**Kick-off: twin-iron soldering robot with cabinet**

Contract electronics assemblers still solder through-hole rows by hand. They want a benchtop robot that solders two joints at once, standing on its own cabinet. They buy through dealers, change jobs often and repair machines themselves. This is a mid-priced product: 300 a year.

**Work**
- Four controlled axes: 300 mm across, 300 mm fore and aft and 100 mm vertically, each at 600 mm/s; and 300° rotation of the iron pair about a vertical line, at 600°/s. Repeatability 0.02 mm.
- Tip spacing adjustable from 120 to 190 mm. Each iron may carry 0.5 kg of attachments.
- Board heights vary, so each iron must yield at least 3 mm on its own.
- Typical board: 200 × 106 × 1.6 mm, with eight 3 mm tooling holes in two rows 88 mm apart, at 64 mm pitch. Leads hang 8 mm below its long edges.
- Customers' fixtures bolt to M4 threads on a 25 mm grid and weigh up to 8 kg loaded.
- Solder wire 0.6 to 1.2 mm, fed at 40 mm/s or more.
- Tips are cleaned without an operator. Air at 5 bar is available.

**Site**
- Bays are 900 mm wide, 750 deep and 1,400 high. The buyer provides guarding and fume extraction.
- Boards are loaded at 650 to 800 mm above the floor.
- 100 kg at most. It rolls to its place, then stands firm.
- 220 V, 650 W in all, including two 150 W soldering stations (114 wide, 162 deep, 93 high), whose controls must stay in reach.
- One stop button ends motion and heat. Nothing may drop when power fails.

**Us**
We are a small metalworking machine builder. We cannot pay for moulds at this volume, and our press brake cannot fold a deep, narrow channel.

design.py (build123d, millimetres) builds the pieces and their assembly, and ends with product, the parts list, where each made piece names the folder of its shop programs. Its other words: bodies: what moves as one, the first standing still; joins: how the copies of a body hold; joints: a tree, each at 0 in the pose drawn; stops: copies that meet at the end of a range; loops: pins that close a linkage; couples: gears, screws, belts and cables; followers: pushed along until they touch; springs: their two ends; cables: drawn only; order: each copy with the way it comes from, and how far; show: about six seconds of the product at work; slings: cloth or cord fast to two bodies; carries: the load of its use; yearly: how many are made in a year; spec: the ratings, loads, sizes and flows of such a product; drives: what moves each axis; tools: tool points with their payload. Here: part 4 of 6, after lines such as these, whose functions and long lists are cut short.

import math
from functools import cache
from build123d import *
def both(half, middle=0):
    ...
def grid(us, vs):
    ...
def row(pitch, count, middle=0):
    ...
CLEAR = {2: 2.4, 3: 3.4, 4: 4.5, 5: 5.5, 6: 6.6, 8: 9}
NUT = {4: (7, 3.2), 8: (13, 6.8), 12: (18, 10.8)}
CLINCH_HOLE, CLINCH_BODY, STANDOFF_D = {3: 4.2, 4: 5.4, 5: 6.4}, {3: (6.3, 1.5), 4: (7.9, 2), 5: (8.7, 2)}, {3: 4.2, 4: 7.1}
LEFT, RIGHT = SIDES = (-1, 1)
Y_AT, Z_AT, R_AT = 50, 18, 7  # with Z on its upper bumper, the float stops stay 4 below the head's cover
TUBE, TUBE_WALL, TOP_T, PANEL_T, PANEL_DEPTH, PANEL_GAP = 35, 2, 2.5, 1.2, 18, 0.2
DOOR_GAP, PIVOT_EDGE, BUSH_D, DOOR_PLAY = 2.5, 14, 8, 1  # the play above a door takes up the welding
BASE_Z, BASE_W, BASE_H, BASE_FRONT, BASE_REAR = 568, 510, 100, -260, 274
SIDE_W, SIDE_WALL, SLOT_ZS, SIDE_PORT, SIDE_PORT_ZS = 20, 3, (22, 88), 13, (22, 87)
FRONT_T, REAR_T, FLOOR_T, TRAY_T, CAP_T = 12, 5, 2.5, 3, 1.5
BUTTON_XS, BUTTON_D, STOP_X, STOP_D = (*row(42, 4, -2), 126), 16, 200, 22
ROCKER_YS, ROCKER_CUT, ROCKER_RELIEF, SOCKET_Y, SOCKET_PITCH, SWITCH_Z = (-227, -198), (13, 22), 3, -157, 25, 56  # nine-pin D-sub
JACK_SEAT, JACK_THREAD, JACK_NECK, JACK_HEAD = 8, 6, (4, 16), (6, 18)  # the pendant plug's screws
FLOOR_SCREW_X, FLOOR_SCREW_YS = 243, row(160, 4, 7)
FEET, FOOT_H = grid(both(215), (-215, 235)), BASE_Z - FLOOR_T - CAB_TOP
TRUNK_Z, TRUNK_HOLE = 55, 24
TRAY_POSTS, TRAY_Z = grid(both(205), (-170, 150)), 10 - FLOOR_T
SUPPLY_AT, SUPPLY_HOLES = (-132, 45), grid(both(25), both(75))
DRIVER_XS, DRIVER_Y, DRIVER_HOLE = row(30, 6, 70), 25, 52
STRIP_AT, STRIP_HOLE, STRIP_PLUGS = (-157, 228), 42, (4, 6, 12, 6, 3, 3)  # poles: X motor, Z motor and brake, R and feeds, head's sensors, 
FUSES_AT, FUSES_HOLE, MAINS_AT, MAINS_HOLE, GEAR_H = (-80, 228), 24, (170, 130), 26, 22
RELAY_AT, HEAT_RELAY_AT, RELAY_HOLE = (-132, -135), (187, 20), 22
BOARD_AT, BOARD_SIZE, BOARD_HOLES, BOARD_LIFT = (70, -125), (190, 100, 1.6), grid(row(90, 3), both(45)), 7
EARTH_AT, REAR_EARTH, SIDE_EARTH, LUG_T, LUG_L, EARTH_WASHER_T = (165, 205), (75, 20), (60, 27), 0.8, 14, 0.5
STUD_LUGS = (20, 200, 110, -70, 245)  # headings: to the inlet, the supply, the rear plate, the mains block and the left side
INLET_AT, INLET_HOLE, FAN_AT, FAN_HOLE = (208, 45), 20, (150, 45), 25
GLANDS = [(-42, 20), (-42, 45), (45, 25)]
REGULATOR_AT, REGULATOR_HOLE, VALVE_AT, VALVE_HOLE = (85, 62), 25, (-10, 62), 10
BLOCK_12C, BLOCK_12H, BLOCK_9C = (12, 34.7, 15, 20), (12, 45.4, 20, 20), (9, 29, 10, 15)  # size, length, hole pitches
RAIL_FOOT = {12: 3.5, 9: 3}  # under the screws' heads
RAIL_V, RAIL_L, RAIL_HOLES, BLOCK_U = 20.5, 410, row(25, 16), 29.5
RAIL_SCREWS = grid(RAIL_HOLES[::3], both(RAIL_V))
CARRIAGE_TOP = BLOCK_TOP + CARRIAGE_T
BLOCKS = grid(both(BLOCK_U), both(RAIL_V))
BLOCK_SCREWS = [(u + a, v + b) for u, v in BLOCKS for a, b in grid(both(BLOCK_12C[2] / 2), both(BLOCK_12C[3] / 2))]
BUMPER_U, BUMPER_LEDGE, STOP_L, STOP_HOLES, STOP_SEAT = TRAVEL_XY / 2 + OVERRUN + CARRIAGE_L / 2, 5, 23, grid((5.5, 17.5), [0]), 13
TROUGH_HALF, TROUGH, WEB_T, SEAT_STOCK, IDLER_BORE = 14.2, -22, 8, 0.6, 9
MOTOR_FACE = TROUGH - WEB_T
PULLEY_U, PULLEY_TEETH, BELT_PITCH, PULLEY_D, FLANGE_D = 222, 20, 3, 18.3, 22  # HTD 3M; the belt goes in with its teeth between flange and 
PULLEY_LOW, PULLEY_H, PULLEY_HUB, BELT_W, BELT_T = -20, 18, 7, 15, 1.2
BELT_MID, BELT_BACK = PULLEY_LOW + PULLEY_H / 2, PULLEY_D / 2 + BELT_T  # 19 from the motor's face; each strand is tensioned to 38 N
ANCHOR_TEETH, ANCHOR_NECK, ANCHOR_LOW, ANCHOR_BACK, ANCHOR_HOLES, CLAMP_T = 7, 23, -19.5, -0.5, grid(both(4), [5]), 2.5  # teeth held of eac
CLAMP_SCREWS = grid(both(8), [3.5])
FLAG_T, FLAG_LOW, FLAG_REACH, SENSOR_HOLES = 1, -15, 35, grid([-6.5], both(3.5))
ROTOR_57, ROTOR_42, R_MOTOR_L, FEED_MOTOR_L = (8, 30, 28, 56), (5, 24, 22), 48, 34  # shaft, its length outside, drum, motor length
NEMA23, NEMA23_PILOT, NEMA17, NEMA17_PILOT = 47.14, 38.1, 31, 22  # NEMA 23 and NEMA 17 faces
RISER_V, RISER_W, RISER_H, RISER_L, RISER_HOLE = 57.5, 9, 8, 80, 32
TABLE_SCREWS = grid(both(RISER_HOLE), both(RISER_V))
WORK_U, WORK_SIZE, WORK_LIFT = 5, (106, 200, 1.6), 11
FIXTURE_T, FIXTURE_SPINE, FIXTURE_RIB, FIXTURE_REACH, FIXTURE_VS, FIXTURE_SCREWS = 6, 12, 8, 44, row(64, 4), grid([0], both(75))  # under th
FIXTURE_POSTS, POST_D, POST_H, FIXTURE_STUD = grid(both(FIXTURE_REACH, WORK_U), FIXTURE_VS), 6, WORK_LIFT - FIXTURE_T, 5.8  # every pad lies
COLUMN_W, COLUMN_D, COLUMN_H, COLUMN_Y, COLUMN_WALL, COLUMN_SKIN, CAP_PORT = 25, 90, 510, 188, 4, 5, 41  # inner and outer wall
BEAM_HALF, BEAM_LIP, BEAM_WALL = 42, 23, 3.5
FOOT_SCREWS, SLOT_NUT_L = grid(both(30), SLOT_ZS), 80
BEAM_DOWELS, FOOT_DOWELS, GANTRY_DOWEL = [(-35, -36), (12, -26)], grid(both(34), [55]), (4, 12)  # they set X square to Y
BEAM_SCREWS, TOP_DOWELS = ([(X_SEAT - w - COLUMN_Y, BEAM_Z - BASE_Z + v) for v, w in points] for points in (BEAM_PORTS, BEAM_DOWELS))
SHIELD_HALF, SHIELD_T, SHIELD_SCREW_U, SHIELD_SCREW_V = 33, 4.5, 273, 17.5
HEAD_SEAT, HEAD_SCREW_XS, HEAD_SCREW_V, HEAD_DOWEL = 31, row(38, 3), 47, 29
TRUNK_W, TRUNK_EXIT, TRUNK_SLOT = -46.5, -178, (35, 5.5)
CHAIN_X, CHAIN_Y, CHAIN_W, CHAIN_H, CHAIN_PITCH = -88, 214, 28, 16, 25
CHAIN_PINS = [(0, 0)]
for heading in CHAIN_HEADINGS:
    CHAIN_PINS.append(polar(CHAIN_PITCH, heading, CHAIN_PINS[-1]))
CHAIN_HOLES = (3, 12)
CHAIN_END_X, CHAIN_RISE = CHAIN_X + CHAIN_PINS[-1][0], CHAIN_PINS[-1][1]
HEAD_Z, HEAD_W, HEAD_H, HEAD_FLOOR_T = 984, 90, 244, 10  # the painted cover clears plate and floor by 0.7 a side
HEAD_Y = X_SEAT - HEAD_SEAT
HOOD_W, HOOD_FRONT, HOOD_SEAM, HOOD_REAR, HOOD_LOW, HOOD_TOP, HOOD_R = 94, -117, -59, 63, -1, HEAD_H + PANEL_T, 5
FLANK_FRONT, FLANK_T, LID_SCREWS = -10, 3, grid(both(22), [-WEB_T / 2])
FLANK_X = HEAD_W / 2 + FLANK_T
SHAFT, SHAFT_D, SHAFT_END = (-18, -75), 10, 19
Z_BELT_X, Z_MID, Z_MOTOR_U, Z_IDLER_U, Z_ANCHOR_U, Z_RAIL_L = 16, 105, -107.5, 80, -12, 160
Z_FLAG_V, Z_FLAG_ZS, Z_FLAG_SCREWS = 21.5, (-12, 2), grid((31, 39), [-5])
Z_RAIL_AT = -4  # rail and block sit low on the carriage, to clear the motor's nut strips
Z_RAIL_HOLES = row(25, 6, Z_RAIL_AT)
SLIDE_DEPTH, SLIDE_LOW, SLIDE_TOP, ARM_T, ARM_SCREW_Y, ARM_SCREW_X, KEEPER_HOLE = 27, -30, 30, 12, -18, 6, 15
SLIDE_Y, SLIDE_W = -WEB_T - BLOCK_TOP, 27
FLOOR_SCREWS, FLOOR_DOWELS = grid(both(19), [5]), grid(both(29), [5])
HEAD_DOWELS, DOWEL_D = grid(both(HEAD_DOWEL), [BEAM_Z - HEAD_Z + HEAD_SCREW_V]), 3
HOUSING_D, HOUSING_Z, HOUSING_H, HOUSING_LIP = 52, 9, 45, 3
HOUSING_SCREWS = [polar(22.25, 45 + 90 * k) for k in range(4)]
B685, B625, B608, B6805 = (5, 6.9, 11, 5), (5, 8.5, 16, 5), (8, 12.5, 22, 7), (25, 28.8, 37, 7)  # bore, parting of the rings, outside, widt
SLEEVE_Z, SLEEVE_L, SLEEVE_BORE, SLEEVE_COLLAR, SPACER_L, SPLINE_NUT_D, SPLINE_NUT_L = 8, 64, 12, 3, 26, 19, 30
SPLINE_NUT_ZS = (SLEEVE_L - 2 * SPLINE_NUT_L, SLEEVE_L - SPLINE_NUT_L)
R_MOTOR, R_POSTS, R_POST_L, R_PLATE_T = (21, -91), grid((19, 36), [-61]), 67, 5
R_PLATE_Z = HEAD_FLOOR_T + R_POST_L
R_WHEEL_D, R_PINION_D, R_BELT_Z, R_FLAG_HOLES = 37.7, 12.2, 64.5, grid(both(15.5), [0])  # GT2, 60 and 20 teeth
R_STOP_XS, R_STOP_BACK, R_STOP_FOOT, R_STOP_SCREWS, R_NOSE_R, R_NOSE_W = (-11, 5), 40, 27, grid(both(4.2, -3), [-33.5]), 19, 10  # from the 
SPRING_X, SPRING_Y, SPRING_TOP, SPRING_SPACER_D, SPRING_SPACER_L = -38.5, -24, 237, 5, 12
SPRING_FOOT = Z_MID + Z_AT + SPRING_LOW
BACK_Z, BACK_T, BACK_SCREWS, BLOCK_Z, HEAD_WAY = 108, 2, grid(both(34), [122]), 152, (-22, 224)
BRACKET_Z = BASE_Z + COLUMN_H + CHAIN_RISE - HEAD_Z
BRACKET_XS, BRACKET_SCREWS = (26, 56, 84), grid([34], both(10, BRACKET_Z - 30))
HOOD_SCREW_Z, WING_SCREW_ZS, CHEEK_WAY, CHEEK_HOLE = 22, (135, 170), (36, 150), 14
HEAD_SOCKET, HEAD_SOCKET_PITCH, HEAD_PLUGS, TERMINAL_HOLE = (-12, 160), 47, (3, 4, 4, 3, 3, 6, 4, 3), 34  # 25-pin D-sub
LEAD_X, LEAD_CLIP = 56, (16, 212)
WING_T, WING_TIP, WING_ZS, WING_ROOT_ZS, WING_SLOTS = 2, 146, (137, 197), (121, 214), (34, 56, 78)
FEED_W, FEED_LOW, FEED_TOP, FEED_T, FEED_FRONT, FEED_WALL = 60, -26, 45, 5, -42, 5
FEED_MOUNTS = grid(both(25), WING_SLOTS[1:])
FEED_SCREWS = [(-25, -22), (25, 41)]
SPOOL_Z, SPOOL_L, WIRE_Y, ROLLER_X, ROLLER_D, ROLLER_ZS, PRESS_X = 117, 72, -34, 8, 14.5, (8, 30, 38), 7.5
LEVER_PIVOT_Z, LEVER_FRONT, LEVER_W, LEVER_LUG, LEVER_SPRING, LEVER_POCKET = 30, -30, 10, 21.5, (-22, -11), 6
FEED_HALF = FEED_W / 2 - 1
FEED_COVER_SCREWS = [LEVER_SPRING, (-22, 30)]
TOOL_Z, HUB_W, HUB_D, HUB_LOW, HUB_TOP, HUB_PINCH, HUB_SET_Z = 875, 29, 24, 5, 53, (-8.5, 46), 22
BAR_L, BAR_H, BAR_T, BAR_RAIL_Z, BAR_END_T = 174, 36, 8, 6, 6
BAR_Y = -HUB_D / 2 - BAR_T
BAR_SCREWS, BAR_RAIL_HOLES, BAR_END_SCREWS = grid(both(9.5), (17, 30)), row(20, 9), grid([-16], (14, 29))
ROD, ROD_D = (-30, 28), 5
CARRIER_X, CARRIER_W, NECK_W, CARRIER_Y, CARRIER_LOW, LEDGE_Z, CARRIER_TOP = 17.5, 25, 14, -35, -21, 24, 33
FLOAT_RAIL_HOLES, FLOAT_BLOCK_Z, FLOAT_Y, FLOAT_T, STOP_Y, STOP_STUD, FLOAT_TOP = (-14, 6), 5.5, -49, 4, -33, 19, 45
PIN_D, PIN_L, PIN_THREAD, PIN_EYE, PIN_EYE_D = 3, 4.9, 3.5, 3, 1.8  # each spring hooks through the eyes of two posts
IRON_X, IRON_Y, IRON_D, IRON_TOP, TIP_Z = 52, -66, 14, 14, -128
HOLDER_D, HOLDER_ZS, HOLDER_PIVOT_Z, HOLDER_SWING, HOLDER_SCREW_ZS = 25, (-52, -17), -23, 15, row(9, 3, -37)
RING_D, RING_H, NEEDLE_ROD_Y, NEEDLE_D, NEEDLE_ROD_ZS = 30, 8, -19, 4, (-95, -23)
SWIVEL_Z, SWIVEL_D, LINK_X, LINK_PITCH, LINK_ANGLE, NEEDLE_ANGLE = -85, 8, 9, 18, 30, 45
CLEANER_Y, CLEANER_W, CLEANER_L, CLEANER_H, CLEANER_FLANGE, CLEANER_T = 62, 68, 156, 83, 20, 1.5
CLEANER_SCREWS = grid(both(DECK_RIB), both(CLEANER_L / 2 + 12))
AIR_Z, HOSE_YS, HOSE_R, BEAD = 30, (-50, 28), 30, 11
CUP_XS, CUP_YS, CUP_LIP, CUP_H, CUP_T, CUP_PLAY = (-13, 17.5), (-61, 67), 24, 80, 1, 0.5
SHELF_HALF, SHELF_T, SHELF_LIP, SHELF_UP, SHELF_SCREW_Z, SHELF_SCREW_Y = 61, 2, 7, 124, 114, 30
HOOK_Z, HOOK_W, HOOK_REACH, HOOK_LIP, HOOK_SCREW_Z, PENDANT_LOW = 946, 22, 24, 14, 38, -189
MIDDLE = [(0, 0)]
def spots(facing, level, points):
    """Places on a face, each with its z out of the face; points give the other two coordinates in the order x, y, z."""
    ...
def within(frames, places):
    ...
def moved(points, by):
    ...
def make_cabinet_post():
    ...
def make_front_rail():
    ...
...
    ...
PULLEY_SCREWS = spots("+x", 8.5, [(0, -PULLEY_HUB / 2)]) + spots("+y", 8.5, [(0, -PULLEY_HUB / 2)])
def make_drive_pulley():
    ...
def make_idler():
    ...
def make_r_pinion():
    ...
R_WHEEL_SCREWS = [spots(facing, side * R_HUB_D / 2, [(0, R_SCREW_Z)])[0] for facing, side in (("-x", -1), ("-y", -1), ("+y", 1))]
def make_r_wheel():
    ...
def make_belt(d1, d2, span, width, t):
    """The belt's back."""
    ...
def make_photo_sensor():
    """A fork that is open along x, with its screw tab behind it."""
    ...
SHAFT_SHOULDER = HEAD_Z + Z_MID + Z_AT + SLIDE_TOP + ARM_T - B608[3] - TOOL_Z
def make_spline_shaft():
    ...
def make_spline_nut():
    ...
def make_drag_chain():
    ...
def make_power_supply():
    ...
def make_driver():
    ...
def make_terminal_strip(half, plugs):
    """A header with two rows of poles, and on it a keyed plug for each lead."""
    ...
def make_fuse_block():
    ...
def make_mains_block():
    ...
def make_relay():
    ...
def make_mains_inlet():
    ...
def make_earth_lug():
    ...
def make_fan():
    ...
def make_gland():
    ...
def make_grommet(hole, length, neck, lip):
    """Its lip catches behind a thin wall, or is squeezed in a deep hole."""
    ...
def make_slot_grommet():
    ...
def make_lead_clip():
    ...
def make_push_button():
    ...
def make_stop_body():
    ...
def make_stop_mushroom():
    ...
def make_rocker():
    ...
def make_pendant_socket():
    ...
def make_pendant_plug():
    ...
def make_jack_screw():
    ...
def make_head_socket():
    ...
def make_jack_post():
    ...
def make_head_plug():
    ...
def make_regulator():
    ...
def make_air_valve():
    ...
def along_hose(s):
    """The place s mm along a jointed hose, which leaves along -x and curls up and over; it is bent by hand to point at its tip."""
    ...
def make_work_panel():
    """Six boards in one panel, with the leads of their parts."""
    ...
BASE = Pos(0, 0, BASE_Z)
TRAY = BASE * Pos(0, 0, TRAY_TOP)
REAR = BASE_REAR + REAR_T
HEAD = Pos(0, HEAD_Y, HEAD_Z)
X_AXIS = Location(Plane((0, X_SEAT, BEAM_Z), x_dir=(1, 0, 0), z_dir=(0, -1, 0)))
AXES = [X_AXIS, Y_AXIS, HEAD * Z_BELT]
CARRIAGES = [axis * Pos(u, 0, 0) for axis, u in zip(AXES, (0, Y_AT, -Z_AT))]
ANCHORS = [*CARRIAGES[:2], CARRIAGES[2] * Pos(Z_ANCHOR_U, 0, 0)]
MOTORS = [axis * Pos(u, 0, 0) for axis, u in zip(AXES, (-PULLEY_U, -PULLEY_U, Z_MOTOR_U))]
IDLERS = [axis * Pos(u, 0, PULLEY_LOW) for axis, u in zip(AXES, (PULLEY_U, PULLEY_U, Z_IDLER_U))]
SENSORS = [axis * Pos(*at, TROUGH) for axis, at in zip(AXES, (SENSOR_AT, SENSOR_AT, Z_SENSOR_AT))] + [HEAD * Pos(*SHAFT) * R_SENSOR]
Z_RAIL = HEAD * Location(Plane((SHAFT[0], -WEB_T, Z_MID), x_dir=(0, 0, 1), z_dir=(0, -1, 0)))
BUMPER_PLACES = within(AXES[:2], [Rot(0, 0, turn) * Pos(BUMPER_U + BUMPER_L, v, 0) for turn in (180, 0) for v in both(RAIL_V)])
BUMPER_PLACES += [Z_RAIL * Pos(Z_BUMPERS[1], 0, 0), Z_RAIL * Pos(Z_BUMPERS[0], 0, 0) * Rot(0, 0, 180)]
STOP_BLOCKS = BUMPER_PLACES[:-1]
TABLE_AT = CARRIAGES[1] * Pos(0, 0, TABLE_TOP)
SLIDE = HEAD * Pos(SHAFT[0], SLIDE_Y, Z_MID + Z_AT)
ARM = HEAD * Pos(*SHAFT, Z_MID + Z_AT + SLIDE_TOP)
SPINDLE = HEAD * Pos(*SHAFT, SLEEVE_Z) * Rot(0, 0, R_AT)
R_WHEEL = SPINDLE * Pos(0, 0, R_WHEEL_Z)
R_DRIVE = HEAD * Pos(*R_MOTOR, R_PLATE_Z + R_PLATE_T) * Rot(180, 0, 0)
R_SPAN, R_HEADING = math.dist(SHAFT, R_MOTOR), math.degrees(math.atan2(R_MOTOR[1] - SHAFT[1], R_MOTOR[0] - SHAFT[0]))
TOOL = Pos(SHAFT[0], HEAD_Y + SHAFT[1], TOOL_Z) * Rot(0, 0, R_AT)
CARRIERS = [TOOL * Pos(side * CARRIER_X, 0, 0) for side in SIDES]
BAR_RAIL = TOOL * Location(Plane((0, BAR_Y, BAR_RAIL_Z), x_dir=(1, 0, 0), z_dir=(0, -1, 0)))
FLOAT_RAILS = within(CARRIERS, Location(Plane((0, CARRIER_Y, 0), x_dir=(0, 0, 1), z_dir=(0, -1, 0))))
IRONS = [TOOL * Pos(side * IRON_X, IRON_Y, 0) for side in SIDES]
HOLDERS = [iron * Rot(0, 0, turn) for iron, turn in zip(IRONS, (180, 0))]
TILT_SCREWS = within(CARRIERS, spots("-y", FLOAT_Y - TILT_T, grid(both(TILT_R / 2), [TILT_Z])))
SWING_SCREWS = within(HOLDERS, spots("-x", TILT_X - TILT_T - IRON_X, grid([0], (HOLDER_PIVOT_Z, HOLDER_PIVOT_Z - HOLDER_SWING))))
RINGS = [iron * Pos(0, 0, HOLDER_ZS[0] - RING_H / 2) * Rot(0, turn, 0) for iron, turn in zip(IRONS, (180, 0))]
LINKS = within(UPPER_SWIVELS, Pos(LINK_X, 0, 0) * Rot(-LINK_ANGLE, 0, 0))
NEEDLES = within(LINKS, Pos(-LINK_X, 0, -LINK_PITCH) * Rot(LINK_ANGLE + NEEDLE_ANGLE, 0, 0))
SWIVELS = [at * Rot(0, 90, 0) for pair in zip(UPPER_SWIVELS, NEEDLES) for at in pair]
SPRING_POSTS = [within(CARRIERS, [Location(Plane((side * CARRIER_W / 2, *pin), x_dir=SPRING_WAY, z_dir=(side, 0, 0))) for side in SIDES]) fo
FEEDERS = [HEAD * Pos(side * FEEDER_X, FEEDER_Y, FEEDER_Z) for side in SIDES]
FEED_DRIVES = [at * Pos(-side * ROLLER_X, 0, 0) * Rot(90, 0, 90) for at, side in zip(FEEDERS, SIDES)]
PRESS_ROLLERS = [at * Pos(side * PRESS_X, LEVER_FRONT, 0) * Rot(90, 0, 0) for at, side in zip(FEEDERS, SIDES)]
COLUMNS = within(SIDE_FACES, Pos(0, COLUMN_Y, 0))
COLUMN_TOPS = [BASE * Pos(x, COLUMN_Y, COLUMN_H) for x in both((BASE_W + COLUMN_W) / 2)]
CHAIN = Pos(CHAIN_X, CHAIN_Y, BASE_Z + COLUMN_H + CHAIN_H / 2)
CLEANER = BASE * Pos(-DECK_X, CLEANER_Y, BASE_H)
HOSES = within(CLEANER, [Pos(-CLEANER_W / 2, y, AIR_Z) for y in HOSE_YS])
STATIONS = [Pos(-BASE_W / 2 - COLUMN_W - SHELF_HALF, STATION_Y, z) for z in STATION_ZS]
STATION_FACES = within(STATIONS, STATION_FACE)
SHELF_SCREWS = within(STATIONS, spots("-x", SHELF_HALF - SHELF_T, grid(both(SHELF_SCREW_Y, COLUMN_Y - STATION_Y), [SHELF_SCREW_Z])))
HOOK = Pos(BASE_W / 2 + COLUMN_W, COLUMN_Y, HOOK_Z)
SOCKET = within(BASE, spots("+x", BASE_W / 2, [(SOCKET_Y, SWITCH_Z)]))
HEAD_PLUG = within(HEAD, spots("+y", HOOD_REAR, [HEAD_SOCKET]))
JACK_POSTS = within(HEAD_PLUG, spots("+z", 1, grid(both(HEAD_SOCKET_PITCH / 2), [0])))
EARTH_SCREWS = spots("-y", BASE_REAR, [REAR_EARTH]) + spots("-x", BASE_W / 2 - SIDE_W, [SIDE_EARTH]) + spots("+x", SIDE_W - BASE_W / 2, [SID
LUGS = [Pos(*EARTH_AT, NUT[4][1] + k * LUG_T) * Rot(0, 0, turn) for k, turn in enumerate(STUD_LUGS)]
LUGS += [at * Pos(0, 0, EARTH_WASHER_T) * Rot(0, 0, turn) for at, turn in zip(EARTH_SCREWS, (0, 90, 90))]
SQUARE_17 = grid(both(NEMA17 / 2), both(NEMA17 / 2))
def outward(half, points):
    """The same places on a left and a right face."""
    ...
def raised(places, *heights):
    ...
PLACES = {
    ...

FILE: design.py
    "Stop switch": [BASE * on_slope(STOP_X)],
    "Stop mushroom": [BASE * on_slope(STOP_X)],
    "Stop nut": raised(BASE * on_slope(STOP_X), -8),
    "Rocker switch": within(BASE, spots("+x", BASE_W / 2, grid(ROCKER_YS, [SWITCH_Z]))),
    "Pendant socket": SOCKET,
    "Socket screw": within(SOCKET, spots("+z", 1, grid([0], both(SOCKET_PITCH / 2)))),
    "Pendant plug": SOCKET,
    "Pendant plug screw": within(SOCKET, spots("+z", JACK_SEAT, grid([0], both(SOCKET_PITCH / 2)))),
    "Base floor": [BASE],
    "Floor screw": within(BASE, spots("-z", -FLOOR_T, grid(both(FLOOR_SCREW_X), FLOOR_SCREW_YS))),
    "Rubber foot": within(BASE, spots("+z", -FLOOR_T, FEET)),
    "Rubber foot stud": within(BASE, spots("+z", -FLOOR_T, FEET)),
    "Rubber foot nut": within(BASE, spots("+z", 0, FEET)),
    "Earth stud": within(BASE, spots("-z", -FLOOR_T, [EARTH_AT])),
    "Earth nut": raised(BASE * Pos(*EARTH_AT), 0, NUT[4][1] + len(STUD_LUGS) * LUG_T),
    "Earth washer": within(BASE, EARTH_SCREWS),
    "Earth lug": within(BASE, LUGS),
    "Earth screw": raised(within(BASE, EARTH_SCREWS), EARTH_WASHER_T + LUG_T),
    "Tray standoff": within(BASE, spots("+z", -FLOOR_T, TRAY_POSTS)),
    "Tray": [TRAY],
    "Tray screw": within(TRAY, spots("+z", 0, TRAY_POSTS)),
    "Power supply": [TRAY * Pos(*SUPPLY_AT)],
    "Supply screw": within(TRAY, spots("-z", -TRAY_T, moved(SUPPLY_HOLES, SUPPLY_AT))),
    "Stepper driver": within(TRAY, spots("+z", 0, grid(DRIVER_XS, [DRIVER_Y]))),
    "Terminal strip": [TRAY * Pos(*STRIP_AT)],
    "Fuse block": [TRAY * Pos(*FUSES_AT)],
    "Mains block": [TRAY * Pos(*MAINS_AT)],
    "Stop relay": [TRAY * Pos(*RELAY_AT)],
    "Heat relay": [TRAY * Pos(*HEAT_RELAY_AT)],
    "Gear screw": within(TRAY, spots("+z", 3, tray_screws())),
    "Board standoff": within(TRAY, spots("+z", -TRAY_T, moved(BOARD_HOLES, BOARD_AT))),
    "Motion board": [TRAY * Pos(*BOARD_AT, BOARD_LIFT)],
    "Board screw": within(TRAY, spots("+z", BOARD_LIFT + BOARD_SIZE[2], moved(BOARD_HOLES, BOARD_AT))),
    "Mains inlet": within(BASE, spots("+y", REAR, [INLET_AT])),
    "Inlet screw": within(BASE, spots("+y", REAR + 3, grid(both(INLET_HOLE, INLET_AT[0]), INLET_AT[1:]))),
    "Fan": within(BASE, spots("-y", BASE_REAR, [FAN_AT])),
    "Fan screw": within(BASE, spots("-y", BASE_REAR - 15, moved(grid(both(FAN_HOLE), both(FAN_HOLE)), FAN_AT))),
    "Cable gland": within(BASE, spots("+y", REAR, GLANDS)),
    "Air regulator": [BASE * Pos(REGULATOR_AT[0], REAR, REGULATOR_AT[1])],
    "Regulator screw": within(BASE, spots("+y", REAR + 2, grid(both(REGULATOR_HOLE, REGULATOR_AT[0]), [REGULATOR_AT[1] + 14]))),
    "Air valve": [BASE * Pos(VALVE_AT[0], REAR, VALVE_AT[1])],
    "Valve screw": within(BASE, spots("+y", REAR + 18, grid(both(VALVE_HOLE, VALVE_AT[0]), VALVE_AT[1:]))),
    "Guide rail": within(AXES[:2], spots("+z", 0, grid([0], both(RAIL_V)))),
    "Rail screw": within(AXES[:2], spots("+z", RAIL_FOOT[12], RAIL_SCREWS)),
    "Guide block": within(CARRIAGES[:2], spots("+z", 0, BLOCKS)),
    "Block screw": within(CARRIAGES[:2], spots("+z", CARRIAGE_TOP - 3.2, BLOCK_SCREWS)),
    "Stop block": STOP_BLOCKS,
    "Bumper": BUMPER_PLACES,
    "Bumper screw": within(STOP_BLOCKS, spots("+z", STOP_SEAT, STOP_HOLES)),
    "Axis motor": raised(MOTORS[:2], MOTOR_FACE),
    "Axis rotor": raised(MOTORS[:2], MOTOR_FACE),
    "Z motor": raised(MOTORS[2], MOTOR_FACE),
    "Z rotor": raised(MOTORS[2], MOTOR_FACE),
    "Axis motor screw": within(MOTORS, spots("-z", MOTOR_FACE - 5, grid(both(NEMA23 / 2), both(NEMA23 / 2)))),
    "Nut strip": within(MOTORS, spots("+z", TROUGH, grid([0], both(NEMA23 / 2)))),
    "Drive pulley": raised(MOTORS, PULLEY_LOW),
    "Pulley set screw": within(raised(MOTORS, PULLEY_LOW), [at * Pos(0, 0, out) for at, out in zip(PULLEY_SCREWS, (0, 0.5))]),
    "Idler": IDLERS,
    "Idler inner ring": raised(IDLERS, 0, PULLEY_H - B685[3]),
    "Idler outer ring": raised(IDLERS, 0, PULLEY_H - B685[3]),
    "Idler post": raised(IDLERS, TROUGH - PULLEY_LOW),
    "Idler spacer": raised(IDLERS, B685[3]),
    "Idler shim": raised(IDLERS, PULLEY_H),
    "Idler screw": raised(IDLERS, PULLEY_H + 1),
    "Long belt": raised(MOTORS[:2], BELT_MID - BELT_W / 2),
    "Z belt": raised(MOTORS[2], BELT_MID - BELT_W / 2),
    "Belt anchor": ANCHORS,
    "Belt plate": within(ANCHORS, Pos(0, BELT_BACK, 0)),
    "Belt screw": within(ANCHORS[:2], spots("-y", ANCHOR_BACK - FLAG_T, CLAMP_SCREWS)) + within(ANCHORS[2], spots("-y", ANCHOR_BACK, CLAMP_SCREWS)),
    "Anchor screw": within(CARRIAGES[:2], spots("+z", CARRIAGE_TOP - 3.2, ANCHOR_HOLES)) + within(SLIDE, spots("-y", -SLIDE_DEPTH, Z_ANCHOR_SCREWS)),
    "Home flag": within(ANCHORS[:2], Pos(0, ANCHOR_BACK, 0)),
    "Z flag": [SLIDE],
    "Flag screw": within(SLIDE, spots("-y", -SLIDE_DEPTH - FLAG_T, Z_FLAG_SCREWS)),
    "Home sensor": SENSORS,
    "Sensor grommet": within(SENSORS[:2], spots("-z", -WEB_T, MIDDLE)),
    "Sensor screw": within(SENSORS, spots("+z", 3, SENSOR_HOLES)),
    "Y carriage": CARRIAGES[1:2],
    "Table riser": within(CARRIAGES[1], spots("+z", CARRIAGE_TOP, grid([0], both(RISER_V)))),
    "Table": [TABLE_AT],
    "Fixture plate": [TABLE_AT],
    "Fixture screw": within(TABLE_AT, spots("+z", FIXTURE_T, FIXTURE_SCREWS)),
    "Table screw": within(TABLE_AT, spots("+z", -4.2, TABLE_SCREWS)),
    "Fixture post": within(TABLE_AT, spots("+z", FIXTURE_T, FIXTURE_POSTS)),
    "Work panel": raised(TABLE_AT, WORK_LIFT),
    "Left column": COLUMNS[:1],
    "Right column": COLUMNS[1:],
    "Column screw": within(BASE, outward(BASE_W / 2 + COLUMN_WALL, moved(FOOT_SCREWS, (COLUMN_Y, 0)))),
    "Gantry dowel": within(BASE, outward((BASE_W - GANTRY_DOWEL[1]) / 2, moved(FOOT_DOWELS + TOP_DOWELS, (COLUMN_Y, 0)))),
    "Column cap": COLUMN_TOPS,
    "Column cap screw": within(COLUMN_TOPS, spots("+z", CAP_T, grid([0], both(CAP_PORT)))),
    "Bridge": [X_AXIS],
    "Bridge grommet": within(X_AXIS, spots("+y", BEAM_HALF, [(TRUNK_EXIT, TRUNK_W)])),
    "Bridge screw": within(BASE, outward(BASE_W / 2 + COLUMN_WALL, moved(BEAM_SCREWS, (COLUMN_Y, 0)))),
    "Bridge cover": raised(X_AXIS, BEAM_LIP),
    "Bridge cover screw": within(X_AXIS, spots("+z", BEAM_LIP + SHIELD_T, grid(both(SHIELD_SCREW_U), both(SHIELD_SCREW_V)))),
    "X carriage": CARRIAGES[:1],
    "Head screw": within(X_AXIS, spots("-z", BEAM_LIP + 1, grid(HEAD_SCREW_XS, both(HEAD_SCREW_V)))),
    "Dowel": within(HEAD, spots("+y", -WEB_T - 5, FLOOR_DOWELS)) + within(X_AXIS, spots("+z", HEAD_SEAT - 5, grid(both(HEAD_DOWEL), [HEAD_SCREW_V]))),
    "Drag chain": [CHAIN],
    "Chain screw": within(CHAIN, spots("+z", 1.5 - CHAIN_H / 2, grid(CHAIN_HOLES, [0])) + spots("+z", CHAIN_RISE + 1.5 - CHAIN_H / 2, grid([CHAIN_PINS[-1][0] + u for u in CHAIN_HOLES], [0]))),
    "Head plate": [HEAD],
    "Head floor": [HEAD],
    "Head floor screw": within(HEAD, spots("+y", -4.2, FLOOR_SCREWS)),
    "Z rail": [Z_RAIL],
    "Z rail screw": within(Z_RAIL, spots("+z", RAIL_FOOT[12], grid(Z_RAIL_HOLES, [0]))),
    "Z block": [Z_RAIL * Pos(Z_AT + Z_RAIL_AT, 0, 0)],
    "Z carriage": [SLIDE],
    "Z block screw": within(SLIDE, spots("-y", 5.2 - SLIDE_DEPTH, Z_BLOCK_SCREWS)),
    "Lift arm": [ARM],
    "Lift arm screw": within(ARM, spots("+z", ARM_T, ARM_SCREWS)),
    "Lift inner ring": raised(ARM, ARM_T - B608[3]),
    "Lift outer ring": raised(ARM, ARM_T - B608[3]),
    "Bearing keeper": raised(ARM, ARM_T),
    "Keeper screw": within(ARM, spots("+z", ARM_T + 2, grid([0], both(KEEPER_HOLE)))),
    "Z spring": [HEAD * Pos(SPRING_X, SPRING_Y, SPRING_FOOT + SPRING_SPACER_D / 2)],
    "Upper spring screw": within(HEAD, spots("-y", -30, [(SPRING_X, SPRING_TOP)])),
    "Upper spring nut": within(HEAD, spots("-y", -WEB_T, [(SPRING_X, SPRING_TOP)])),
    "Spring spacer": within(HEAD, spots("-x", SHAFT[0] - SLIDE_W / 2, [(SPRING_Y, SPRING_FOOT)])),
    "Lower spring screw": within(HEAD, spots("-x", SHAFT[0] - SLIDE_W / 2 - SPRING_SPACER_L, [(SPRING_Y, SPRING_FOOT)])),
    "Spindle housing": [HEAD * Pos(*SHAFT, HOUSING_Z)],
    "Housing screw": within(HEAD, spots("-z", 3.2, moved(HOUSING_SCREWS, SHAFT))),
    "Wave washer": [HEAD * Pos(*SHAFT, HOUSING_Z)],
    "Spindle inner ring": raised(SPINDLE, SLEEVE_COLLAR, SLEEVE_COLLAR + B6805[3] + SPACER_L),
    "Spindle outer ring": raised(SPINDLE, SLEEVE_COLLAR, SLEEVE_COLLAR + B6805[3] + SPACER_L),
    "Bearing spacer": raised(SPINDLE, SLEEVE_COLLAR + B6805[3]),
    "Outer spacer": raised(SPINDLE, SLEEVE_COLLAR + B6805[3]),
    "Spline sleeve": [SPINDLE],
    "Spline nut": raised(SPINDLE, *SPLINE_NUT_ZS),
    "Spline key screw": within(SPINDLE, spots("+x", 12, grid([0], [z + SPLINE_NUT_L / 2 for z in SPLINE_NUT_ZS]))),
    "Spline shaft": [TOOL],
    "Shaft shim": raised(TOOL, SHAFT_SHOULDER + B608[3]),
    "Shaft nut": raised(TOOL, SHAFT_SHOULDER + B608[3] + 0.5),
    "R pulley": [R_WHEEL],
    "R pulley screw": raised(within(R_WHEEL, R_WHEEL_SCREWS[:2]), -0.5),
    "R dog": within(R_WHEEL, R_WHEEL_SCREWS[2:]),
    "R flag": raised(SPINDLE, SLEEVE_L),
    "R stop": [HEAD * Pos(*SHAFT)],
    "R flag screw": within(SPINDLE, spots("+z", SLEEVE_L + 1, R_FLAG_HOLES)),
    "R belt": [HEAD * Pos(*SHAFT, R_BELT_Z) * Rot(0, 0, R_HEADING)],
    "Motor post": within(HEAD, spots("+z", HEAD_FLOOR_T, R_POSTS)),
    "Post screw": within(HEAD, spots("-z", 4.2, R_POSTS + moved(R_STOP_SCREWS, SHAFT)) + spots("+z", R_PLATE_Z + R_PLATE_T, R_POSTS)),
    "R motor plate": raised(HEAD, R_PLATE_Z),
    "R motor": [R_DRIVE],
    "R rotor": [R_DRIVE],
    "R motor screw": within(R_DRIVE, spots("+z", R_PLATE_T, SQUARE_17)),
    "R pinion": raised(R_DRIVE, 3),
    "R pinion screw": within(R_DRIVE, spots("+x", 7, [(0, 7)])),
    "Head terminals": within(HEAD, spots("+y", 0, [(0, BLOCK_Z)])),
    "Terminal screw": within(HEAD, spots("+y", 3, grid(both(TERMINAL_HOLE), [BLOCK_Z]))),
    "Head back": [HEAD],
    "Head back screw": within(HEAD, spots("+y", BACK_T, BACK_SCREWS)),
    "Chain bracket": [HEAD * Pos(0, HOOD_REAR, BRACKET_Z)],
    "Back nut": within(HEAD, spots("-y", HOOD_REAR - BACK_T, BRACKET_SCREWS)),
    "Socket nut": within(JACK_POSTS, spots("-z", -1 - BACK_T, MIDDLE)),
    "Head socket": HEAD_PLUG,
    "Jack post": JACK_POSTS,
    "Head plug": HEAD_PLUG,
    "Head plug screw": raised(JACK_POSTS, 7),
    "Chain nut": within(HEAD, spots("-z", BRACKET_Z - BACK_T, grid([CHAIN_END_X + u for u in CHAIN_HOLES], [CHAIN_Y - HEAD_Y]))),
    "Chain bracket screw": within(HEAD, spots("+y", HOOD_REAR + BACK_T, BRACKET_SCREWS)),
    "Head cover": [HEAD],
    "Head cheek": [HEAD * Pos(x, 0, 0) for x in both((HOOD_W - PANEL_T) / 2)],
    "Head flank": [HEAD * Pos(x, 0, 0) for x in both(FLANK_X - FLANK_T / 2)],
    "Cheek grommet": within(HEAD, outward(FLANK_X, [CHEEK_WAY])),
    "Lead clip": within(HEAD, outward(FLANK_X, [LEAD_CLIP])),
    "Head lid": raised(HEAD, HOOD_TOP),
    "Head cover screw": within(HEAD, outward(HOOD_W / 2, [(-WEB_T / 2, HOOD_SCREW_Z)]) + spots("+z", HOOD_TOP, LID_SCREWS)),
    "Left wing": [HEAD],
    "Right wing": [HEAD],
    "Wing screw": within(HEAD, outward(FLANK_X + WING_T, grid([-WEB_T / 2], WING_SCREW_ZS))),
    "Left feeder plate": FEEDERS[:1],
    "Right feeder plate": FEEDERS[1:],
    "Feeder mount screw": within(FEEDERS, spots("+y", WING_T, FEED_MOUNTS)),
    "Feed motor": FEED_DRIVES,
    "Feed rotor": FEED_DRIVES,
    "Feed motor screw": within(FEED_DRIVES, spots("+z", FEED_T - 2.2, SQUARE_17)),
    "Feed roller": FEED_DRIVES,
    "Roller set screw": within(FEED_DRIVES, spots("+x", 6, [(0, 18)])),
    "Feeder body": FEEDERS,
    "Feeder body screw": within(FEEDERS, spots("-y", FEED_FRONT + 11.5, FEED_SCREWS)),
    "Left feed lever": FEEDERS[:1],
    "Right feed lever": FEEDERS[1:],
    "Lever pivot": [at * Pos(0, LEVER_PIVOT_Z, 0.2) for at in PRESS_ROLLERS],
    "Lever spring": [at * Pos(side * (FEED_HALF - FEED_WALL), *LEVER_SPRING) * Rot(0, -90 * side, 0) for at, side in zip(FEEDERS, SIDES)],
    "Gap knob": [at * Pos(side * FEED_HALF, WIRE_Y, 0) * Rot(0, 90 * side, 0) for at, side in zip(FEEDERS, SIDES)],
    "Roller shim": PRESS_ROLLERS,
    "Pressure inner ring": raised(PRESS_ROLLERS, 1),
    "Pressure outer ring": raised(PRESS_ROLLERS, 1),
    "Pressure screw": raised(PRESS_ROLLERS, 1 + B625[3]),
    "Wire detector": within(FEEDERS, Pos(0, WIRE_Y, FEED_TOP)),
    "Outlet guide": within(FEEDERS, Pos(0, WIRE_Y, 0)),
    "Tube set screw": within(FEEDERS, spots("-y", WIRE_Y - 4.6, [(0, -41.5)])),
    "Feeder cover": FEEDERS,
    "Feeder cover screw": within(FEEDERS, outward(FEED_W / 2, FEED_COVER_SCREWS)),
    "Spool pin": within(FEEDERS, spots("-y", -FEED_T, [(0, SPOOL_Z)])),
    "Spool keeper": within(FEEDERS, spots("-y", -FEED_T - SPOOL_L, [(0, SPOOL_Z)])),
    "Spool screw": within(FEEDERS, spots("+y", 0, [(0, SPOOL_Z)]) + spots("-y", -FEED_T - SPOOL_L - 7, [(0, SPOOL_Z)])),
    "Tool hub": [TOOL],
    "Hub pinch screw": within(TOOL, spots("+x", HUB_W / 2, [HUB_PINCH])),
    "Hub set screw": within(TOOL, spots("+y", HUB_D / 2, [(0, HUB_SET_Z)])),
    "Crossbar": [TOOL],
    "Crossbar screw": within(TOOL, spots("-y", BAR_Y + 4.2, BAR_SCREWS)),
    "Crossbar rail": [BAR_RAIL],
    "Crossbar rail screw": within(BAR_RAIL, spots("+z", RAIL_FOOT[9], grid(BAR_RAIL_HOLES, [0]))),
    "Carrier block": within(BAR_RAIL, spots("+z", 0, grid(both(CARRIER_X), [0]))),
    "Bar end": [TOOL * Pos(x, 0, 0) for x in both((BAR_L + BAR_END_T) / 2)],
    "Bar end screw": within(TOOL, outward(BAR_L / 2 + BAR_END_T, BAR_END_SCREWS)),
    "Lock rod": [TOOL * Pos(0, *ROD)],
    "Lock rod screw": within(TOOL, spots("-y", ROD[0] - ROD_D / 2 - 6, grid(both((BAR_L + BAR_END_T) / 2), ROD[1:]))),
    "Collar": within(CARRIERS, [Pos(x, *ROD) * Rot(0, 90, 0) for x in both(NECK_W / 2 + 3)]),
    "Collar screw": within(CARRIERS, spots("-y", ROD[0] - ROD_D / 2 - 6, grid(both(NECK_W / 2 + 3), ROD[1:]))),
    "Iron carrier": CARRIERS,
    "Carrier screw": within(CARRIERS, spots("-y", CARRIER_Y + 1.8, CARRIER_SCREWS)),
    "Float rail": FLOAT_RAILS,
    "Float rail screw": within(FLOAT_RAILS, spots("+z", RAIL_FOOT[9], grid(FLOAT_RAIL_HOLES, [0]))),
    "Float block": within(FLOAT_RAILS, Pos(FLOAT_BLOCK_Z, 0, 0)),
    "Float plate": CARRIERS,
    "Float plate screw": within(CARRIERS, spots("-y", FLOAT_Y + 1.8, FLOAT_SCREWS)),
    "Float stop": within(CARRIERS, Pos(0, STOP_Y, CARRIER_TOP)),
    "Float stop nut": within(CARRIERS, Pos(0, STOP_Y, FLOAT_TOP)),
    "Upper spring pin": SPRING_POSTS[0],
    "Lower spring pin": SPRING_POSTS[1],
    "Float spring": within(SPRING_POSTS[1], spots("+x", PIN_D / 2, [(0, PIN_EYE)])),
    "Left tilt bracket": [TOOL],
    "Right tilt bracket": [TOOL],
    "Tilt washer": TILT_SCREWS,
    "Tilt screw": raised(TILT_SCREWS, 0.5),
    "Iron holder": HOLDERS,
    "Swing washer": SWING_SCREWS,
    "Swing screw": raised(SWING_SCREWS, 0.5),
    "Iron screw": within(HOLDERS, spots("+x", IRON_D / 2 + 8, grid([0], HOLDER_SCREW_ZS))),
    "Iron handle": IRONS,
    "Iron heater": IRONS,
    "Iron tip": IRONS,
    "Needle ring": RINGS,
    "Ring screw": within(RINGS, spots("+x", IRON_D / 2 + 10, MIDDLE)),
    "Needle rod": within(IRONS, Pos(0, NEEDLE_ROD_Y, NEEDLE_ROD_ZS[0])),
    "Needle rod screw": within(RINGS, spots("-y", NEEDLE_ROD_Y - NEEDLE_D / 2 - 5, MIDDLE)),
    "Swivel": SWIVELS,
    "Swivel screw": within(SWIVELS, spots("-z", -NEEDLE_D / 2 - 6, MIDDLE)),
    "Swivel link": LINKS,
    "Link screw": within(LINKS, spots("+z", 6, MIDDLE) + spots("-z", -LINK_PITCH - 6, MIDDLE)),
    "Wire needle": NEEDLES,
    "Cleaner hood": [CLEANER],
    "Cleaner tray": [CLEANER],
    "Cleaner wall": [CLEANER * Pos(CLEANER_W / 2, 0, 0)],
    "Dross cup": [CLEANER],
    "Cup end": [CLEANER * Pos(0, y, 0) for y in (CUP_YS[0], CUP_YS[1] - CUP_T)],

    "Cleaner screw": within(CLEANER, spots("+z", CLEANER_T, CLEANER_SCREWS)),
    "Air manifold": raised(CLEANER, AIR_Z),
    "Manifold plug": within(raised(CLEANER, AIR_Z), MANIFOLD_PLUGS),
    "Air fitting": within(CLEANER, spots("-y", -CLEANER_L / 2, [(0, AIR_Z)])),
    "Hose root": within(HOSES, along_hose(0)),
    "Jointed hose": HOSES,
    "Hose nozzle": within(HOSES, along_hose(7 + 13.5 * BEAD) * Pos(0, 0, BEAD / 2 + 1.6)),
    "Station shelf": STATIONS,
    "Shelf washer": SHELF_SCREWS,
    "Shelf screw": raised(SHELF_SCREWS, 1),
    "Station case": STATIONS,
    "Station bezel": STATIONS,
    "Station panel": STATION_FACES,
    "Station display": within(STATION_FACES, Pos(0, 62, -1)),
    "Station key": within(STATION_FACES, spots("+z", -1, grid(row(13, 3), [39]))),
    "Station switch": within(STATION_FACES, Pos(-35, 23, -1)),
    "Station plug": within(STATION_FACES, Pos(33, 23, -1)),
    "Pendant hook": [HOOK],
    "Hook screw": within(HOOK, spots("+x", SHELF_T, [(0, HOOK_SCREW_Z)])),
    "Pendant back": [HOOK],
    "Pendant front": [HOOK],
    "Pendant screen": within(HOOK, spots("+x", 25, [(0, -50)])),
    "Pendant keypad": [HOOK],
}


def copies(piece, name):
    return [at * piece for at in PLACES[name]]


if __name__ == "__main__":
    assembly = Compound(children=[
        *copies(make_cabinet_post(), "Cabinet post"),  # Cabinet post
        *copies(make_front_rail(), "Front rail"),  # Front rail
        *copies(make_rear_rail(), "Rear rail"),  # Rear rail
        *copies(make_side_rail(), "Side rail"),  # Side rail
        *copies(make_foot_plug(), "Foot plug"),  # Foot plug
        *copies(make_castor_plate(), "Castor plate"),  # Castor plate
        *copies(make_cabinet_top(), "Cabinet top"),  # Cabinet top
        *copies(make_robot_boss(), "Robot boss"),  # Robot boss
        *copies(make_cap_screw(5, 35), "Robot screw"),  # Robot screw
        *copies(make_cabinet_floor(), "Cabinet floor"),  # Cabinet floor
        *copies(make_side_panel(), "Side panel"),  # Side panel
        *copies(make_rear_panel(), "Rear panel"),  # Rear panel
        *copies(make_tapping_screw(9.5), "Rear panel screw"),  # Rear panel screw
        *copies(make_door(LEFT), "Left door"),  # Left door
        *copies(make_door(RIGHT), "Right door"),  # Right door
        *copies(make_door_bush(DOOR_GAP), "Lower door bush"),  # Lower door bush
        *copies(make_door_bush(DOOR_GAP - DOOR_PLAY), "Upper door bush"),  # Upper door bush
        *copies(make_door_strike(), "Door strike"),  # Door strike
        *copies(make_clinch_nut(5), "Door nut"),  # Door nut
        *copies(make_hex_bolt(5, 16), "Door pivot"),  # Door pivot
        *copies(make_door_catch(), "Door catch"),  # Door catch
        *copies(make_tapping_screw(19), "Catch screw"),  # Catch screw
        *copies(make_flush_pull(), "Flush pull"),  # Flush pull
        *copies(make_foot_pad(), "Foot pad"),  # Foot pad
        *copies(make_foot_stud(), "Foot stud"),  # Foot stud
        *copies(make_nut(12, *NUT[12]), "Foot lock nut"),  # Foot lock nut
        *copies(make_castor_top(), "Castor top"),  # Castor top
        *copies(make_castor_fork(), "Castor fork"),  # Castor fork
        *copies(make_castor_wheel(), "Castor wheel"),  # Castor wheel
        *copies(make_hex_bolt(6, 8), "Castor screw"),  # Castor screw
        *copies(make_base_side(LEFT), "Left base side"),  # Left base side
        *copies(make_base_side(RIGHT), "Right base side"),  # Right base side
        *copies(make_grommet(TRUNK_HOLE, SIDE_W, 3, 0.5), "Trunk grommet"),  # Trunk grommet
        *copies(make_slot_strip(), "Slot strip"),  # Slot strip
        *copies(make_slot_nut(), "Slot nut"),  # Slot nut
        *copies(make_deck_panel(LEFT), "Left deck"),  # Left deck
        *copies(make_deck_panel(RIGHT), "Right deck"),  # Right deck
        *copies(make_y_bed(), "Y bed"),  # Y bed
        *copies(make_y_cover(), "Y cover"),  # Y cover
        *copies(make_y_end_plate(), "Y end plate"),  # Y end plate
        *copies(make_button_screw(3, 8), "Y cover screw"),  # Y cover screw
        *copies(make_button_screw(4, 10), "Y end screw"),  # Y end screw
        *copies(make_front_plate(), "Front plate"),  # Front plate
        *copies(make_rear_plate(), "Rear plate"),  # Rear plate
        *copies(make_hatch(), "Hatch"),  # Hatch
        *copies(make_button_screw(4, 6), "Hatch screw"),  # Hatch screw
        *copies(make_cap_screw(5, 20), "Front side screw"),  # Front side screw
        *copies(make_button_screw(5, 16), "Rear side screw"),  # Rear side screw
        *copies(make_cap_screw(4, 16), "Front deck screw"),  # Front deck screw
        *copies(make_button_screw(4, 16), "Rear deck screw"),  # Rear deck screw
        *copies(make_front_panel(), "Front panel"),  # Front panel
        *copies(make_panel_cap(), "Panel cap"),  # Panel cap
        *copies(make_button_screw(3, 8), "Panel screw"),  # Panel screw
        *copies(make_button_screw(4, 10), "Panel cap screw"),  # Panel cap screw
        *copies(make_push_button(), "Push button"),  # Push button
        *copies(make_nut(BUTTON_D, 19, 3), "Button nut"),  # Button nut
        *copies(make_stop_body(), "Stop switch"),  # Stop switch
        *copies(make_stop_mushroom(), "Stop mushroom"),  # Stop mushroom
        *copies(make_ring(STOP_D, 28, 5), "Stop nut"),  # Stop nut
        *copies(make_rocker(), "Rocker switch"),  # Rocker switch
        *copies(make_pendant_socket(), "Pendant socket"),  # Pendant socket
        *copies(make_jack_post(), "Socket screw"),  # Socket screw
        *copies(make_pendant_plug(), "Pendant plug"),  # Pendant plug
        *copies(make_jack_screw(), "Pendant plug screw"),  # Pendant plug screw
        *copies(make_base_floor(), "Base floor"),  # Base floor
        *copies(make_button_screw(4, 10), "Floor screw"),  # Floor screw
        *copies(make_rubber_foot(), "Rubber foot"),  # Rubber foot
        *copies(make_foot_bolt(), "Rubber foot stud"),  # Rubber foot stud
        *copies(make_nut(8, *NUT[8]), "Rubber foot nut"),  # Rubber foot nut
        *copies(make_button_screw(4, 16), "Earth stud"),  # Earth stud
        *copies(make_nut(4, *NUT[4]), "Earth nut"),  # Earth nut
        *copies(make_ring(4.3, 8, EARTH_WASHER_T), "Earth washer"),  # Earth washer
        *copies(make_earth_lug(), "Earth lug"),  # Earth lug
        *copies(make_button_screw(4, 8), "Earth screw"),  # Earth screw
        *copies(make_ring(4, STANDOFF_D[4], 10), "Tray standoff"),  # Tray standoff
        *copies(make_tray(), "Tray"),  # Tray
        *copies(make_button_screw(4, 8), "Tray screw"),  # Tray screw
        *copies(make_power_supply(), "Power supply"),  # Power supply
        *copies(make_button_screw(4, 8), "Supply screw"),  # Supply screw
        *copies(make_driver(), "Stepper driver"),  # Stepper driver
        *copies(make_terminal_strip(STRIP_HOLE, STRIP_PLUGS), "Terminal strip"),  # Terminal strip
        *copies(make_fuse_block(), "Fuse block"),  # Fuse block
        *copies(make_mains_block(), "Mains block"),  # Mains block
        *copies(make_relay(), "Stop relay"),  # Stop relay
        *copies(make_relay(), "Heat relay"),  # Heat relay
        *copies(make_button_screw(3, 6), "Gear screw"),  # Gear screw
        *copies(make_ring(3, STANDOFF_D[3], BOARD_LIFT + TRAY_T), "Board standoff"),  # Board standoff
        *copies(make_motion_board(), "Motion board"),  # Motion board
        *copies(make_button_screw(3, 6), "Board screw"),  # Board screw
        *copies(make_mains_inlet(), "Mains inlet"),  # Mains inlet
        *copies(make_button_screw(3, 8), "Inlet screw"),  # Inlet screw
        *copies(make_fan(), "Fan"),  # Fan
        *copies(make_button_screw(4, 20), "Fan screw"),  # Fan screw
        *copies(make_gland(), "Cable gland"),  # Cable gland
        *copies(make_regulator(), "Air regulator"),  # Air regulator
        *copies(make_button_screw(4, 8), "Regulator screw"),  # Regulator screw
        *copies(make_air_valve(), "Air valve"),  # Air valve
        *copies(make_cap_screw(3, 25), "Valve screw"),  # Valve screw
        *copies(make_rail(12, *both(RAIL_L / 2), RAIL_HOLES), "Guide rail"),  # Guide rail
        *copies(make_cap_screw(3, 10), "Rail screw"),  # Rail screw
        *copies(make_guide_block(*BLOCK_12C), "Guide block"),  # Guide block
        *copies(make_cap_screw(3, 8), "Block screw"),  # Block screw
        *copies(make_stop_block(), "Stop block"),  # Stop block
        *copies(make_bumper(), "Bumper"),  # Bumper
        *copies(make_cap_screw(4, 20), "Bumper screw"),  # Bumper screw
        *copies(make_stepper_57(), "Axis motor"),  # Axis motor
        *copies(make_rotor(*ROTOR_57), "Axis rotor"),  # Axis rotor
        *copies(make_stepper_57(brake=True), "Z motor"),  # Z motor
        *copies(make_rotor(*ROTOR_57), "Z rotor"),  # Z rotor
        *copies(make_cap_screw(4, 20), "Axis motor screw"),  # Axis motor screw
        *copies(make_nut_strip(), "Nut strip"),  # Nut strip
        *copies(make_drive_pulley(), "Drive pulley"),  # Drive pulley
        *copies(make_set_screw(4, 5), "Pulley set screw"),  # Pulley set screw
        *copies(make_idler(), "Idler"),  # Idler
        *copies(make_inner_ring(B685), "Idler inner ring"),  # Idler inner ring
        *copies(make_outer_ring(B685), "Idler outer ring"),  # Idler outer ring
        *copies(make_idler_post(), "Idler post"),  # Idler post
        *copies(make_idler_spacer(), "Idler spacer"),  # Idler spacer
        *copies(make_ring(5.1, 6.8, 1), "Idler shim"),  # Idler shim
        *copies(make_cap_screw(5, 30), "Idler screw"),  # Idler screw
        *copies(make_belt(PULLEY_D, PULLEY_D, 2 * PULLEY_U, BELT_W, BELT_T), "Long belt"),  # Long belt
        *copies(make_belt(PULLEY_D, PULLEY_D, Z_IDLER_U - Z_MOTOR_U, BELT_W, BELT_T), "Z belt"),  # Z belt
        *copies(make_belt_anchor(), "Belt anchor"),  # Belt anchor
        *copies(make_belt_plate(), "Belt plate"),  # Belt plate
        *copies(make_button_screw(3, 14), "Belt screw"),  # Belt screw
        *copies(make_cap_screw(3, 10), "Anchor screw"),  # Anchor screw
        *copies(make_home_flag(), "Home flag"),  # Home flag
        *copies(make_z_flag(), "Z flag"),  # Z flag
        *copies(make_button_screw(3, 6), "Flag screw"),  # Flag screw
        *copies(make_photo_sensor(), "Home sensor"),  # Home sensor
        *copies(make_grommet(CLEAR[5], WEB_T, 3, 0.2), "Sensor grommet"),  # Sensor grommet
        *copies(make_button_screw(3, 8), "Sensor screw"),  # Sensor screw
        *copies(make_y_carriage(), "Y carriage"),  # Y carriage
        *copies(make_table_riser(), "Table riser"),  # Table riser
        *copies(make_table(), "Table"),  # Table
        *copies(make_fixture_plate(), "Fixture plate"),  # Fixture plate
        *copies(make_button_screw(4, 12), "Fixture screw"),  # Fixture screw
        *copies(make_cap_screw(4, 20), "Table screw"),  # Table screw
        *copies(make_fixture_post(), "Fixture post"),  # Fixture post
        *copies(make_work_panel(), "Work panel"),  # Work panel
        *copies(make_column(LEFT), "Left column"),  # Left column
        *copies(make_column(RIGHT), "Right column"),  # Right column
        *copies(make_cap_screw(5, 10), "Column screw"),  # Column screw
        *copies(make_dowel(*GANTRY_DOWEL), "Gantry dowel"),  # Gantry dowel
        *copies(make_column_cap(), "Column cap"),  # Column cap
        *copies(make_button_screw(3, 8), "Column cap screw"),  # Column cap screw
        *copies(make_bridge(), "Bridge"),  # Bridge
        *copies(make_slot_grommet(), "Bridge grommet"),  # Bridge grommet
        *copies(make_cap_screw(4, 16), "Bridge screw"),  # Bridge screw
        *copies(make_bridge_cover(), "Bridge cover"),  # Bridge cover
        *copies(make_button_screw(4, 12), "Bridge cover screw"),  # Bridge cover screw
        *copies(make_x_carriage(), "X carriage"),  # X carriage
        *copies(make_cap_screw(4, 14), "Head screw"),  # Head screw
        *copies(make_dowel(DOWEL_D, 10), "Dowel"),  # Dowel
        *copies(make_drag_chain(), "Drag chain"),  # Drag chain
        *copies(make_button_screw(3, 6), "Chain screw"),  # Chain screw
        *copies(make_head_plate(), "Head plate"),  # Head plate
        *copies(make_head_floor(), "Head floor"),  # Head floor
        *copies(make_cap_screw(4, 16), "Head floor screw"),  # Head floor screw
        *copies(make_rail(12, *both(Z_RAIL_L / 2, Z_RAIL_AT), Z_RAIL_HOLES), "Z rail"),  # Z rail
        *copies(make_cap_screw(3, 10), "Z rail screw"),  # Z rail screw
        *copies(make_guide_block(*BLOCK_12H), "Z block"),  # Z block
        *copies(make_z_carriage(), "Z carriage"),  # Z carriage
        *copies(make_cap_screw(3, 25), "Z block screw"),  # Z block screw
        *copies(make_lift_arm(), "Lift arm"),  # Lift arm
        *copies(make_cap_screw(4, 20), "Lift arm screw"),  # Lift arm screw
        *copies(make_inner_ring(B608), "Lift inner ring"),  # Lift inner ring
        *copies(make_outer_ring(B608), "Lift outer ring"),  # Lift outer ring
        *copies(make_bearing_keeper(), "Bearing keeper"),  # Bearing keeper
        *copies(make_button_screw(3, 8), "Keeper screw"),  # Keeper screw
        *copies(make_z_spring(), "Z spring"),  # Z spring
        *copies(make_cap_screw(4, 30), "Upper spring screw"),  # Upper spring screw
        *copies(make_nut(4, *NUT[4]), "Upper spring nut"),  # Upper spring nut
        *copies(make_ring(3.2, SPRING_SPACER_D, SPRING_SPACER_L), "Spring spacer"),  # Spring spacer
        *copies(make_button_screw(3, 20), "Lower spring screw"),  # Lower spring screw
        *copies(make_spindle_housing(), "Spindle housing"),  # Spindle housing
        *copies(make_cap_screw(3, 12), "Housing screw"),  # Housing screw
        *copies(make_ring(31, 36.6, 2), "Wave washer"),  # Wave washer
        *copies(make_inner_ring(B6805), "Spindle inner ring"),  # Spindle inner ring
        *copies(make_outer_ring(B6805), "Spindle outer ring"),  # Spindle outer ring
        *copies(make_bearing_spacer(), "Bearing spacer"),  # Bearing spacer
        *copies(make_outer_spacer(), "Outer spacer"),  # Outer spacer
        *copies(make_spline_sleeve(), "Spline sleeve"),  # Spline sleeve
        *copies(make_spline_nut(), "Spline nut"),  # Spline nut
        *copies(make_set_screw(3, 4), "Spline key screw"),  # Spline key screw
        *copies(make_spline_shaft(), "Spline shaft"),  # Spline shaft
        *copies(make_ring(8.1, 12.3, 0.5), "Shaft shim"),  # Shaft shim
        *copies(make_locking_nut(), "Shaft nut"),  # Shaft nut
        *copies(make_r_wheel(), "R pulley"),  # R pulley
        *copies(make_set_screw(4, 5), "R pulley screw"),  # R pulley screw
        *copies(make_cap_screw(4, 8), "R dog"),  # R dog
        *copies(make_r_flag(), "R flag"),  # R flag
        *copies(make_r_stop(), "R stop"),  # R stop
        *copies(make_cap_screw(2, 5), "R flag screw"),  # R flag screw
        *copies(make_belt(R_WHEEL_D, R_PINION_D, R_SPAN, 6, 0.7), "R belt"),  # R belt
        *copies(make_motor_post(), "Motor post"),  # Motor post
        *copies(make_cap_screw(4, 14), "Post screw"),  # Post screw
        *copies(make_r_motor_plate(), "R motor plate"),  # R motor plate
        *copies(make_stepper_42(R_MOTOR_L), "R motor"),  # R motor
        *copies(make_rotor(*ROTOR_42, R_MOTOR_L), "R rotor"),  # R rotor
        *copies(make_button_screw(3, 8), "R motor screw"),  # R motor screw
        *copies(make_r_pinion(), "R pinion"),  # R pinion
        *copies(make_set_screw(3, 5), "R pinion screw"),  # R pinion screw
        *copies(make_terminal_strip(TERMINAL_HOLE, HEAD_PLUGS), "Head terminals"),  # Head terminals
        *copies(make_button_screw(3, 8), "Terminal screw"),  # Terminal screw
        *copies(make_head_back(), "Head back"),  # Head back
        *copies(make_button_screw(4, 10), "Head back screw"),  # Head back screw
        *copies(make_chain_bracket(), "Chain bracket"),  # Chain bracket
        *copies(make_clinch_nut(4), "Back nut"),  # Back nut
        *copies(make_clinch_nut(3), "Socket nut"),  # Socket nut
        *copies(make_head_socket(), "Head socket"),  # Head socket
        *copies(make_jack_post(), "Jack post"),  # Jack post
        *copies(make_head_plug(), "Head plug"),  # Head plug
        *copies(make_cap_screw(3, 6), "Head plug screw"),  # Head plug screw
        *copies(make_clinch_nut(3), "Chain nut"),  # Chain nut
        *copies(make_button_screw(4, 6), "Chain bracket screw"),  # Chain bracket screw
        *copies(make_head_cover(), "Head cover"),  # Head cover
        *copies(make_head_cheek(), "Head cheek"),  # Head cheek
        *copies(make_head_flank(), "Head flank"),  # Head flank
        *copies(make_grommet(CHEEK_HOLE, 5, FLANK_T, 0.5), "Cheek grommet"),  # Cheek grommet
        *copies(make_lead_clip(), "Lead clip"),  # Lead clip
        *copies(make_head_lid(), "Head lid"),  # Head lid
        *copies(make_button_screw(3, 8), "Head cover screw"),  # Head cover screw
        *copies(make_wing(LEFT), "Left wing"),  # Left wing
        *copies(make_wing(RIGHT), "Right wing"),  # Right wing
        *copies(make_button_screw(4, 12), "Wing screw"),  # Wing screw
        *copies(make_feeder_plate(LEFT), "Left feeder plate"),  # Left feeder plate
        *copies(make_feeder_plate(RIGHT), "Right feeder plate"),  # Right feeder plate
        *copies(make_button_screw(4, 6), "Feeder mount screw"),  # Feeder mount screw
        *copies(make_stepper_42(FEED_MOTOR_L), "Feed motor"),  # Feed motor
        *copies(make_rotor(*ROTOR_42, FEED_MOTOR_L), "Feed rotor"),  # Feed rotor
        *copies(make_button_screw(3, 6), "Feed motor screw"),  # Feed motor screw
